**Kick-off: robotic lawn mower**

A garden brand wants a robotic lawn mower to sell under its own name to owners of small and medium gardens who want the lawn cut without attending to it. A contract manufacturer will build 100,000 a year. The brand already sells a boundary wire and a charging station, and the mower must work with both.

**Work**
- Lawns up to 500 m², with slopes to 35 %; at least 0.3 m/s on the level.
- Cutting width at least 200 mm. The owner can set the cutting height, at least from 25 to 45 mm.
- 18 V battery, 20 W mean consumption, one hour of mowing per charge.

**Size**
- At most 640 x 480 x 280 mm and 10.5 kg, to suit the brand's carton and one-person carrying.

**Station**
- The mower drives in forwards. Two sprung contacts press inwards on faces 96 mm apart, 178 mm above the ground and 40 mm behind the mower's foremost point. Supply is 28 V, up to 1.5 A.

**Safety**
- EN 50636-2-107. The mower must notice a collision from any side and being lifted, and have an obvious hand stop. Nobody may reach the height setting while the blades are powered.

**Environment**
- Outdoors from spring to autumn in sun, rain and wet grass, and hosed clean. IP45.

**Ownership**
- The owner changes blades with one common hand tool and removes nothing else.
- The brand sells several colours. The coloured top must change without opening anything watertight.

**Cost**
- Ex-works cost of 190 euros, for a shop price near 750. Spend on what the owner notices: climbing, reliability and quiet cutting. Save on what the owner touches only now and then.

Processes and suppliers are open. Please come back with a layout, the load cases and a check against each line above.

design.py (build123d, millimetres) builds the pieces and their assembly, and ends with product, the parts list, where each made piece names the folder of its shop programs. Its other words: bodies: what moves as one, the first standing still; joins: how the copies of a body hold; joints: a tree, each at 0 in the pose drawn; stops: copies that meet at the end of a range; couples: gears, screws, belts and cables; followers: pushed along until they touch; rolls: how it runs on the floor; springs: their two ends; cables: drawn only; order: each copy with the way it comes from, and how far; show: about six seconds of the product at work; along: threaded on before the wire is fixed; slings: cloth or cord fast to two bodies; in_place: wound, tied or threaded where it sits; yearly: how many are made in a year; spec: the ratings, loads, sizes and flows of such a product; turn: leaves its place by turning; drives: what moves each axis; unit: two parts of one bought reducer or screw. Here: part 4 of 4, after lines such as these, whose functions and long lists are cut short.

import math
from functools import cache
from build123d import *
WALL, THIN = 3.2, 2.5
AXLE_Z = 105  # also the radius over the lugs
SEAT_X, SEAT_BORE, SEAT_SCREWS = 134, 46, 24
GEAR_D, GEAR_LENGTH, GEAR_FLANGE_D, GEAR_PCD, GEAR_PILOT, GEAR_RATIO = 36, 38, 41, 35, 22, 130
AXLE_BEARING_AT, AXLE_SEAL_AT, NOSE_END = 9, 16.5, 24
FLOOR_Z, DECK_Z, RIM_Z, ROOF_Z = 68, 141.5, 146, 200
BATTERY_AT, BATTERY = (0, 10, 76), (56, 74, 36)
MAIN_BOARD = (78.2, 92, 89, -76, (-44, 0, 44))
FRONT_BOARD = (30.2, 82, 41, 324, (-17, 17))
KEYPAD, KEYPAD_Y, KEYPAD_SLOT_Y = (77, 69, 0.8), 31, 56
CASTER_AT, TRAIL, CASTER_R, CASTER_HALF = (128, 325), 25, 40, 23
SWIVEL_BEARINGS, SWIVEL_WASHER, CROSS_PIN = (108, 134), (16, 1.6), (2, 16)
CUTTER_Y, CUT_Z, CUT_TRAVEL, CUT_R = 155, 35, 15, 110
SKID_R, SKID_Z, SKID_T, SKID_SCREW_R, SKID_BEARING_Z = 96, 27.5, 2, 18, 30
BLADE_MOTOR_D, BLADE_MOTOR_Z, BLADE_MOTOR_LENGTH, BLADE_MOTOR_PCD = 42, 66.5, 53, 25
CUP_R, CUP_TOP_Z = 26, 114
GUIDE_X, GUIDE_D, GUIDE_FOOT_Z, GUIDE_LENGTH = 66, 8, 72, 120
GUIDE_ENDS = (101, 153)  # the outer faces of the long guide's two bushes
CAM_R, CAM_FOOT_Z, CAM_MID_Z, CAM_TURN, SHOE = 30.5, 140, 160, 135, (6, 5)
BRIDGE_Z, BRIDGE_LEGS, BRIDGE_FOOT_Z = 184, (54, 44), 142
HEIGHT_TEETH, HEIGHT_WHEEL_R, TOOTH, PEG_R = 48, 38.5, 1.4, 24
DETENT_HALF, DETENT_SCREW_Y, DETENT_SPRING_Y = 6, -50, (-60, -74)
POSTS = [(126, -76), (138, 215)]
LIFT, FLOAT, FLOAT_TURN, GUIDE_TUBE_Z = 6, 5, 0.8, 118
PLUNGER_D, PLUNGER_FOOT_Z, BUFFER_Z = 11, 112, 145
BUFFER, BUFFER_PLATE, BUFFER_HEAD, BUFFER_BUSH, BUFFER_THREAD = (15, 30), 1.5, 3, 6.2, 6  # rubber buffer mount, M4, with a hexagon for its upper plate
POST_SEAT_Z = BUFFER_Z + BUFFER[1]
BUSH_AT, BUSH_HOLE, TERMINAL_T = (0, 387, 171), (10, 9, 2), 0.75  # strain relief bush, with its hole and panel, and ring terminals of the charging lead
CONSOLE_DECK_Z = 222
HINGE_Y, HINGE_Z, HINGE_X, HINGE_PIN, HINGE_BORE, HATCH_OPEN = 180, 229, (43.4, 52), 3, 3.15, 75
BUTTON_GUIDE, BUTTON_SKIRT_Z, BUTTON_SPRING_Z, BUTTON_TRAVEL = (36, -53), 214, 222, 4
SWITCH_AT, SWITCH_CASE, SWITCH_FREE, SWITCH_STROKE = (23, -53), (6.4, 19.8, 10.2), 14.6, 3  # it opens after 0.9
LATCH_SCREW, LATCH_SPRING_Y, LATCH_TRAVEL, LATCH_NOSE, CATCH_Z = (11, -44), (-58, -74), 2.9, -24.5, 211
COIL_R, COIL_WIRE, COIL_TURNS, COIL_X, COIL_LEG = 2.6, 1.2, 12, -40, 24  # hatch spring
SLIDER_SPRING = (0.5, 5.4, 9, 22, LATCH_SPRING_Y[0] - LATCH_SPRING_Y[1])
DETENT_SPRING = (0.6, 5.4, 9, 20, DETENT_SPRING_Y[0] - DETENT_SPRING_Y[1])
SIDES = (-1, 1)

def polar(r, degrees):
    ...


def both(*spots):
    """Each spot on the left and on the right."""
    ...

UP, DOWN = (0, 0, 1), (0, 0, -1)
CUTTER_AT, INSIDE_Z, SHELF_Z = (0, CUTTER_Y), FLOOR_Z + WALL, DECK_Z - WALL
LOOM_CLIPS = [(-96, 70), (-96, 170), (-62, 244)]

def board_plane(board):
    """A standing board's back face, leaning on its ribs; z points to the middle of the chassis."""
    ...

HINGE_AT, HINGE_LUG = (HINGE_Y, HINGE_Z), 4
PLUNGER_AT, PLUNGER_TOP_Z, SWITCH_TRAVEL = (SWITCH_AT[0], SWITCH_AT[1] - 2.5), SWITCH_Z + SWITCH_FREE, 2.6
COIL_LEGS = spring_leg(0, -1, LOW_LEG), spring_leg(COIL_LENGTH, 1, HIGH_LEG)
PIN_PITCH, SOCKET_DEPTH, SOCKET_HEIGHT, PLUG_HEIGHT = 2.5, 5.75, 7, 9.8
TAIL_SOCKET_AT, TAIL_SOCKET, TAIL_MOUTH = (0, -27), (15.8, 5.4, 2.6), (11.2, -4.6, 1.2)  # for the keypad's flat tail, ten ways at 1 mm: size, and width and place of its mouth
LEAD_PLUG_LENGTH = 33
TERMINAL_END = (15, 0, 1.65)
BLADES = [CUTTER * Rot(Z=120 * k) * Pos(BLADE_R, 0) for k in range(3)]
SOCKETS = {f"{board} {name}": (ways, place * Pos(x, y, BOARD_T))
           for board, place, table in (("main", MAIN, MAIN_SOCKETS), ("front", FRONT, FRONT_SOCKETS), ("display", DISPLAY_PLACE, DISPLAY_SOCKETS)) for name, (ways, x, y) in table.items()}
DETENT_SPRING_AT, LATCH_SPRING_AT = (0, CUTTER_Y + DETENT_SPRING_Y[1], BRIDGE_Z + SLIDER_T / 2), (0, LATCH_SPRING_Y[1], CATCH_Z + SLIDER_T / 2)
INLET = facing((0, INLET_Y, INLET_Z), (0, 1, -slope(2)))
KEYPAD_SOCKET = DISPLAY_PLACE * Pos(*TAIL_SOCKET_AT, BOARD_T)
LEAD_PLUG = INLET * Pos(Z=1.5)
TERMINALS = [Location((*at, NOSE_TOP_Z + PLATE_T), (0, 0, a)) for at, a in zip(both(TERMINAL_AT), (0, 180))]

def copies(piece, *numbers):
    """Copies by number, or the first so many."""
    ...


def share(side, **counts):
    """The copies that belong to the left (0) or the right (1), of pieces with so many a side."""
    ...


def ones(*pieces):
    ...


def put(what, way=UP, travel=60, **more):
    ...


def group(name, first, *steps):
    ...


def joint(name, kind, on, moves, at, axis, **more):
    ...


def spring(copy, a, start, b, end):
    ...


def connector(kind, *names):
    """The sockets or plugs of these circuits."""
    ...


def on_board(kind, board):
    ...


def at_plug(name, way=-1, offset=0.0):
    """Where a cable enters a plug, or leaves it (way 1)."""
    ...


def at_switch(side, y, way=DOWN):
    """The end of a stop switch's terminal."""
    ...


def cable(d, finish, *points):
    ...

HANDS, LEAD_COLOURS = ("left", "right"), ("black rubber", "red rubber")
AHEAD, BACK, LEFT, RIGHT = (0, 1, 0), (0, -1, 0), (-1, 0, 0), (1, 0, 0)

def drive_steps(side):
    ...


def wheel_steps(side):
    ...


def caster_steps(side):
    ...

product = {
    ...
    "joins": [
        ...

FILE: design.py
        # A patch of thread locker, which a key undoes, on each machine screw that turns or shakes
        *[[a, "Disc hub-1", "glue"] for a in ("Set screw-1", *copies("Disc screw", 3))], ["Skid bearing screw-1", "Blade rotor-1", "glue"],
        *[[a, "Blade stator-1", "glue"] for a in copies("Blade motor screw", 3)],
        *[[a, f"Gear case-{side + 1}", "glue"] for side in (0, 1) for a in share(side, Gearbox_screw=4)],
        *[[a, b, "glue"] for screw, nut, count in (("Blade screw", "Blade insert", 3), ("Plunger screw", "Buffer", 4), ("Post screw", "Buffer head", 4)) for a, b in zip(copies(screw, count), copies(nut, count))],
        *[[a, f"{board.title()} board-1", "solder"] for board in ("main", "front", "display") for a in on_board("socket", board)],
        *[[a, b, "press"] for a, b in zip(connector("plug", *SOCKETS), connector("socket", *SOCKETS))],  # held by the sprung contacts and the socket's friction lock
        *[[a, "Display board-1", "solder"] for a in ones("Display", "Keypad socket")], ["Keypad-1", "Console-1", "glue"], ["Window-1", "Console-1", "glue"],
        ["Vent membrane-1", "Upper chassis-1", "weld"], *[[f"Switch sleeve-{k}", b, "press"] for k in (1, 2) for b in (f"Stop switch-{k}", "Upper chassis-1")],
        ["Magnet-1", "Body-1", "glue"], ["Magnet-2", "Rear panel-1", "glue"], ["Hatch magnet-1", "Hatch-1", "glue"], ["Top cover-1", "Body-1", "snap"], ["Lead bush-1", "Body-1", "snap"],
    ],
    "joints": [
        *[j for side, hand in zip(SIDES, HANDS) for j in (
            joint(f"{hand} drive", "hinge", "chassis", f"{hand} wheel", (side * (SEAT_X + AXLE_BEARING_AT), 0, AXLE_Z), LEFT),
            joint(f"{hand} motor", "hinge", "chassis", f"{hand} rotor", (side * (SEAT_X - GEAR_LENGTH), 0, AXLE_Z), LEFT),
            joint(f"{hand} swivel", "hinge", "chassis", f"{hand} caster", (side * CASTER_AT[0], CASTER_AT[1], SWIVEL_BEARINGS[0]), UP),
            joint(f"{hand} caster axle", "hinge", f"{hand} caster", f"{hand} caster wheel", (side * CASTER_AT[0], CASTER_AT[1] - TRAIL, CASTER_R), LEFT))],
        joint("height knob", "hinge", "chassis", "knob", (*CUTTER_AT, BRIDGE_Z), DOWN, range=[-CAM_TURN, CAM_TURN], holds_by=ones("Detent", "Height wheel")),
        joint("detent", "slide", "chassis", "detent", (0, CUTTER_Y + DETENT_SCREW_Y, BRIDGE_Z), AHEAD, range=[-TOOTH - 0.3, 0.2]),
        joint("cutting height", "slide", "chassis", "carriage", (*CUTTER_AT, CUP_TOP_Z), UP, range=[-CUT_TRAVEL, CUT_TRAVEL]),
        joint("disc", "hinge", "carriage", "disc", (*CUTTER_AT, BLADE_MOTOR_Z), UP),
        *[joint(f"blade pivot {k}", "hinge", "disc", f"blade {k}", (at * Pos(Z=CUT_Z)).position, UP) for k, at in enumerate(BLADES, 1)],
        joint("skid", "hinge", "disc", "skid", (*CUTTER_AT, SKID_BEARING_Z), UP),
        joint("stop", "slide", "chassis", "button", (0, BUTTON_GUIDE[1], BUTTON_SPRING_Z), DOWN, range=[0, BUTTON_TRAVEL]),
        joint("latch", "slide", "chassis", "latch", (0, LATCH_SCREW[1], CATCH_Z), AHEAD, range=[-LATCH_TRAVEL, 0]),
        *[joint(f"{hand} switch", "slide", "chassis", f"{hand} switch plunger", (*at, PLUNGER_TOP_Z - 5), UP, range=[-SWITCH_STROKE, 0]) for hand, at in zip(HANDS, both(PLUNGER_AT))],
        joint("hatch", "hinge", "chassis", "hatch", (0, *HINGE_AT), LEFT, range=[0, HATCH_OPEN], after={"stop": BUTTON_TRAVEL}, holds_by=ones("Latch", "Hatch")),
        joint("lift", "slide", "chassis", "plungers", (*both(*POSTS)[0], GUIDE_TUBE_Z), UP, range=[0, LIFT]),
        # The four buffers bend, and let the body go as far sideways as lengthwise, until its ring meets the pin on the roof
        joint("bump", "turn-slide", "plungers", "body", (*both(*POSTS)[0], BUFFER_Z + BUFFER[1] / 2), AHEAD, about=list(UP), range={"slide": [-FLOAT, FLOAT], "turn": [-FLOAT_TURN, FLOAT_TURN]},
              flexes="Buffer-1"),
    ],
    "stops": [{"joint": name, "at": at, "between": ones(*pair)} for name, ends, pair in (
        ("height knob", (-CAM_TURN, CAM_TURN), ("Height wheel", "Bridge")), ("stop", (0,), ("Stop button", "Console")), ("stop", (BUTTON_TRAVEL,), ("Stop button", "Upper chassis")),
        ("hatch", (HATCH_OPEN,), ("Hatch", "Console")), ("lift", (0,), ("Plunger", "Lower chassis")), ("lift", (LIFT,), ("Spring seat", "Lower chassis")),
        ("bump.slide", (-FLOAT, FLOAT), ("Body", "Upper chassis"))) for at in ends],
    "couples": [{"follows": f"{hand} motor", "drive": f"{hand} drive", "ratio": GEAR_RATIO, "between": share(side, Drive_rotor=1, Gear_output=1), "unit": True} for side, hand in enumerate(HANDS)],
    "followers": [{"joint": name, "between": pair, "toward": toward} for name, pair, toward in (
        ("cutting height", ones("Motor cup", "Height cam"), -1), ("detent", ones("Detent", "Height wheel"), 1), ("latch", ones("Latch", "Stop button"), 1),
        *((f"{hand} switch", [f"Switch plunger-{k}", "Stop button-1"], 1) for k, hand in enumerate(HANDS, 1)))],
    "springs": [
        *[spring(f"Buffer-{k}", "plungers", (*at, BUFFER_Z), "body", (*at, POST_SEAT_Z)) for k, at in enumerate(both(*POSTS), 1)],
        *[spring(f"Lift spring-{k}", "plungers", (*at, PLUNGER_FOOT_Z), "chassis", (*at, SHELF_Z)) for k, at in enumerate(both(*POSTS), 1)],
        *[spring(f"Cutter spring-{k}", "carriage", (*at, GUIDE_ENDS[1]), "chassis", (*at, BRIDGE_Z - WALL)) for k, at in enumerate(both((GUIDE_X, CUTTER_Y)), 1)],
        *[spring(f"Button spring-{k}", "chassis", (*at, ROOF_Z), "button", (*at, BUTTON_SPRING_Z)) for k, at in enumerate(both(BUTTON_GUIDE), 1)],
        spring("Detent spring-1", "chassis", DETENT_SPRING_AT, "detent", Vector(DETENT_SPRING_AT) + (0, DETENT_SPRING[4], 0)),
        spring("Latch spring-1", "chassis", LATCH_SPRING_AT, "latch", Vector(LATCH_SPRING_AT) + (0, SLIDER_SPRING[4], 0)),
        spring("Hatch spring-1", "chassis", COIL_LEGS[0][1] + (COIL_X, *HINGE_AT), "hatch", COIL_LEGS[1][1] + (COIL_X, *HINGE_AT)),
    ],
    "slings": [["Bellows-1", "chassis", "carriage"]],
    "drives": [
        *[{"joint": f"{hand} drive", "by": share(side, Drive_stator=1, Drive_rotor=1), "rated": 3, "peak": 4.5, "speed": 210} for side, hand in enumerate(HANDS)],
        {"joint": "disc", "by": ones("Blade stator", "Blade rotor"), "rated": 0.08, "peak": 0.15, "speed": 15000},
    ],
    "rolls": {"along": list(AHEAD), "wheels": [[f"{hand} {name}", f"{piece}-{k}"] for name, piece in (("drive", "Wheel"), ("caster axle", "Caster tyre")) for k, hand in enumerate(HANDS, 1)]},
    # Rails: VBAT, 18 V (15 to 21) and 1.1 A mean, from the battery through its five-way plug and the main board's 5 A fuse;
    #   VON, the same, behind the main switch: a transistor that the keypad's on/off key turns on and the controller then holds. Switched off, the mower takes 40 uA;
    #   VMOT, the same, for the motors' bridges, behind the transistor that the stop latch holds on;
    #   VDRV, the same and 60 mA, for the commutation chips, which the controller switches on; it outlasts a stop, so that they can brake;
    #   3.3 V and 0.15 A from the main board's step-down converter, fed by VON or by the station, so that docking wakes a flat mower; 3.3 V and 1 uA from VBAT for the clock;
    #   28 V and 1.1 A from the station, through the charging plates, their lead and its plug, the front board and the front loom to the main board's charger,
    #   which needs no controller: 1.3 A up to 21 V, a trickle for a flat pack, and only from 0 to 45 C by the pack's thermistor.
    # Left and right drive motor (1.1 A, 2 A peak) and blade motor (1.3 A, 2.5 A peak): a commutation chip and a bridge of six MOSFETs each on the main board;
    #   each loom has three phases and the Hall sensors' supply and three signals, which are also the odometry. The drivers brake by shorting the phases.
    # Stop switches: one under each end of the button, closed at rest and in series. Hatch: a Hall switch on the display board under its magnet (console cable).
    #   Either clears the stop latch, which drops VMOT and disables all three drivers; the controller reads both, and can set the latch again only with the button up and the hatch shut.
    # Lift and bump: a three-axis field sensor by each of the body's magnets, on the front board (front loom) and on the main board.
    # Two loop coils on the front board; the rear loop coil, the tilt sensor and the clock's crystal on the main board.
    # Keypad, display and buzzer: display board, console cable. It and the stop wires have a loop that lets the upper chassis be lifted and unplugged.
    "cables": [
        cable(4, "black rubber", ("chassis", (-14, 0, BATTERY_AT[2] + BATTERY[2]), UP), ("chassis", (-14, -30, 146), BACK), at_plug("main battery")),
        *[cable(4.5, "grey rubber", ("chassis", (side * 52, 0, AXLE_Z + GEAR_D / 2), UP), ("chassis", (side * 56, -32, 159), BACK), at_plug(f"main {hand} motor")) for side, hand in zip(SIDES, HANDS)],
        cable(4.5, "grey rubber", ("carriage", Vector(*CUTTER_AT, 116.8) + polar(BLADE_MOTOR_D / 2, 215), (-0.8, -0.6, 0)), ("carriage", (-33, 121, 118), (-0.2, -1, 0.1)),
              ("chassis", (-26, 94, 122), (0.4, -1, 0)), ("chassis", (26, 44, 128), (0.2, -1, 0.2)), ("chassis", (4, -8, 152), (-0.4, -1, 0.4)), at_plug("main blade motor")),
        cable(4.5, "grey rubber", at_plug("main front", 1), ("chassis", (-34, -8, 156), (-0.4, 1, -0.3)), ("chassis", (-78, 32, 118), (-0.6, 0.6, -1)), ("chassis", (*LOOM_CLIPS[0], 83), AHEAD), ("chassis", (*LOOM_CLIPS[1], 83), AHEAD),
              ("chassis", (-86, 216, 83), (0.5, 1, 0)), ("chassis", (*LOOM_CLIPS[2], 83), (0.25, 1, 0)), ("chassis", (-22, 274, 126), (0.6, 0.5, 0.8)), at_plug("front front")),
        cable(4, "grey rubber", at_plug("main console", 1), ("chassis", (10, -10, 172), (-0.5, 1, 0)), ("chassis", (-30, 30, 172), (-1, 0.2, 0)), ("chassis", (-66, 0, 176), BACK), ("chassis", (-30, -30, 180), RIGHT),
              ("chassis", (40, -24, 180), (1, 0.4, 0)), ("chassis", (58, 16, 176), (-0.2, 1, 0)), ("chassis", (32, 46, 176), (-0.5, 1, 0.1)), at_plug("display console")),
        cable(0.3, "clear", ("chassis", (0, KEYPAD_SLOT_Y, CONSOLE_DECK_Z - 0.5), DOWN), ("chassis", (0, KEYPAD_SLOT_Y - 1, 216), (0, -0.6, -1)), ("chassis", (0, KEYPAD_SLOT_Y - 5, 209), DOWN),
              ("chassis", (0, KEYPAD_SLOT_Y - 1, 206), AHEAD), ("chassis", (KEYPAD_SOCKET * Pos(0, *TAIL_MOUTH[1:])).position, AHEAD)),
        cable(1.2, "red rubber", at_switch(-1, 8), ("chassis", (0, SWITCH_AT[1] + 8, 186), RIGHT), at_switch(1, 8, UP)),
        *[cable(1.2, "red rubber", at_switch(side, -8), ("chassis", (36 + 18 * side, -56, 172 + 2 * side), RIGHT),
                *(("chassis", (x, y, z + side), way) for x, y, z, way in ((92, -22, 164, AHEAD), (68, 6, 162, LEFT), (42 - side, -24, 154, (0, -1, -0.4)))), at_plug("main stop", offset=-side * PIN_PITCH / 2)) for side in SIDES],
        *[cable(1.6, colour, ("body", (at * Pos(TERMINAL_END)).position, (-side, 0, 0)), ("body", Vector(BUSH_AT) + (side, 0, 5.6), DOWN))
          for side, at, colour in zip(SIDES, TERMINALS, LEAD_COLOURS)],

        cable(5, "black rubber", ("body", Vector(BUSH_AT) + (0, 0, 5.6), DOWN), ("body", Vector(BUSH_AT) - (0, 0, 14), DOWN), ("body", (28, 384, 124), (0.2, 0.3, -1)), ("chassis", (20, 402, 101), (-1, 0, -0.3)),
              ("chassis", (LEAD_PLUG * Pos(Z=LEAD_PLUG_LENGTH)).position, BACK)),
        *[cable(1.6, colour, ("chassis", (INLET * Pos(Z=-10)).position + (side * 1.4, 0, 0), BACK), ("chassis", (side * 1.4, 330, 112), UP), ("chassis", (20, 332 + side, 146 + side), RIGHT),
                ("chassis", (38 + side, 320, 146 + side), BACK), ("chassis", (10, 295, 127 + 2 * side), (-0.8, 0, -1)), at_plug("front charge", offset=side * PIN_PITCH / 2)) for side, colour in zip(SIDES, LEAD_COLOURS)],
    ],
    "order": [
        {"put": ones("Lower chassis")},
        *caster_steps(0), *caster_steps(1), *drive_steps(0), *drive_steps(1),
        put("Bellows-1", travel=100), put("Bellows ring-1", travel=100), put(copies("Ring screw", 4), travel=90),
        group("blade motor", "Motor cup-1", put("Guide bush-1", DOWN), put("Guide bush-2"), put("Cup O-ring-1"), put(ones("Blade stator", "Blade rotor"), travel=120), put(copies("Blade motor screw", 3), DOWN)),
        group("height gear", "Bridge-1", put("Height wheel-1"), put("Height cam-1", DOWN), put("Cam screw-1", travel=70), {"put": ["@blade motor"], "path": [[-8, 0, 0], [0, 0, -70]]},
              put("Cutter spring-1", LEFT, 30), put("Cutter spring-2", RIGHT, 30), put(copies("Guide rod", 2), DOWN, 130)),
        put("@height gear", travel=150), put(copies("Bridge screw", 4)), {"put": ones("Cup tie"), "in_place": "tied"},
        group("detent", "Detent-1", put("Detent spring-1", BACK)), put("@detent"), put("Slider washer-3"), put("Slider screw-3"),
        group("inlet", "Charging inlet-1", put("Inlet O-ring-1", Plane(INLET).z_dir, 20)), put("@inlet", -Plane(INLET).z_dir, 25), put("Inlet nut-1", Plane(INLET).z_dir, 20),
        put("Battery-1", travel=90), put("Battery clamp-1", travel=90), put(copies("Clamp screw", 2)),
        *[step for name, way, board in (("main", AHEAD, MAIN_BOARD), ("front", BACK, FRONT_BOARD)) for step in (
            group(f"{name} board", f"{name.title()} board-1", put(on_board("socket", name), board_plane(board).z_dir)), put(f"@{name} board", board_plane(board).y_dir, 100),
            put(on_board("plug", name), board_plane(board).z_dir, 12))],
        put(copies("Board washer", 4)), put(copies("Board screw", 4)), put("Chassis seal-1"),
        group("latch", "Latch-1", put("Latch spring-1", BACK)),
        group("upper chassis", "Upper chassis-1", put("Vent membrane-1"), put(copies("Switch sleeve", 2)), *[put(share(side, Stop_switch=1, Switch_plunger=1)) for side in (0, 1)],
              put("@latch"), put(copies("Slider washer", 2)), put(copies("Slider screw", 2))),
        put("@upper chassis", travel=100), put(copies("Chassis screw", 14)), put("Knob O-ring-1"), put("Console seal-1"), put(copies("Button spring", 2)), put("Stop button-1"),
        group("display", "Display board-1", put("Display-1"), put([*on_board("socket", "display"), "Keypad socket-1"], DOWN)),
        group("console", "Console-1", put("Window-1"), put("Keypad-1"), put("@display", DOWN), put(copies("Display screw", 4), DOWN), put(on_board("plug", "display"), DOWN)),
        put("@console"), put(copies("Console screw", 4)), put("Neck O-ring-1"), put("Height knob-1"),
        group("hatch", "Hatch-1", put("Hatch magnet-1", DOWN)), put("Hatch spring-1"), put("@hatch", aside={"Latch-1": [0, -LATCH_TRAVEL, 0]}), put("Hinge rod-1", RIGHT, 140),
        *[{"put": [f"Hinge clip-{k}"], "path": [[side * 4, 0, 0], [0, 0, -2.4], [side * 30, 0, 0]]} for k, side in enumerate(SIDES, 1)],
        put("Disc hub-1", DOWN), put("Set screw-1", RIGHT, 30),
        group("disc", "Cutting disc-1", put(copies("Blade insert", 3)), put(copies("Blade", 3), DOWN), put(copies("Blade screw", 3), DOWN)), put("@disc", DOWN), put(copies("Disc screw", 3), DOWN),
        group("skid bearing", "Skid housing-1", *[put([f"Skid bearing outer-{k}", f"Skid bearing inner-{k}"], DOWN) for k in (2, 1)]), put("@skid bearing", DOWN),
        *[put(copy, DOWN) for copy in ones("Skid washer", "Skid bearing screw", "Skid O-ring", "Skid plate", "Skid cap")], put(copies("Skid screw", 3), DOWN),
        *wheel_steps(0), *wheel_steps(1),
        put(copies("Plunger", 4)), put([*copies("Buffer", 4), *copies("Buffer head", 4)]), *[put(copies(piece, 4), DOWN) for piece in ("Lift spring", "Spring seat", "Plunger screw")],
        group("rear panel", "Rear panel-1", put("Magnet-2", AHEAD)),
        *[group(f"{hand} contact", f"Charging plate-{k}", put(f"Terminal screw-{k}", DOWN), *[put(f"{piece}-{k}") for piece in ("Ring terminal", "Terminal washer", "Terminal nut")]) for k, hand in enumerate(HANDS, 1)],
        group("body", "Body-1", put("Magnet-1"), put("Lead bush-1"), *[put(f"@{hand} contact") for hand in HANDS], put("Nose cap-1"), put(copies("Nose screw", 4), DOWN),
              put("@rear panel", DOWN, 100), put(copies("Panel screw", 4), AHEAD, 20)),
        put("@body", travel=230), put(copies("Post screw", 4)), put("Lead plug-1", Plane(INLET).z_dir, 15), put("Top cover-1", travel=130),
    ],
    "show": [
        {"move": {"roll": 450, "disc": 3600}, "seconds": 1.8, "steady": True},
        {"move": {"bump.slide": -FLOAT, "roll": 460, "disc": 3960}, "seconds": 0.3},
        {"move": {"bump.slide": 0, "roll": 300, "disc": 5400, "left swivel": 180, "right swivel": 180}, "seconds": 1},
        {"move": {"stop": BUTTON_TRAVEL}, "seconds": 0.4},
        {"move": {"hatch": HATCH_OPEN}, "seconds": 0.8},
        {"move": {"stop": 0, "height knob": CAM_TURN}, "seconds": 0.8},
        {"move": {"height knob": -CAM_TURN}, "seconds": 1.2},
    ],
    "spec": {"size": [570, 430, 250], "grams": 9400, "volts": 18, "watts": 20, "ip": 45, "run_hours": 1},
}
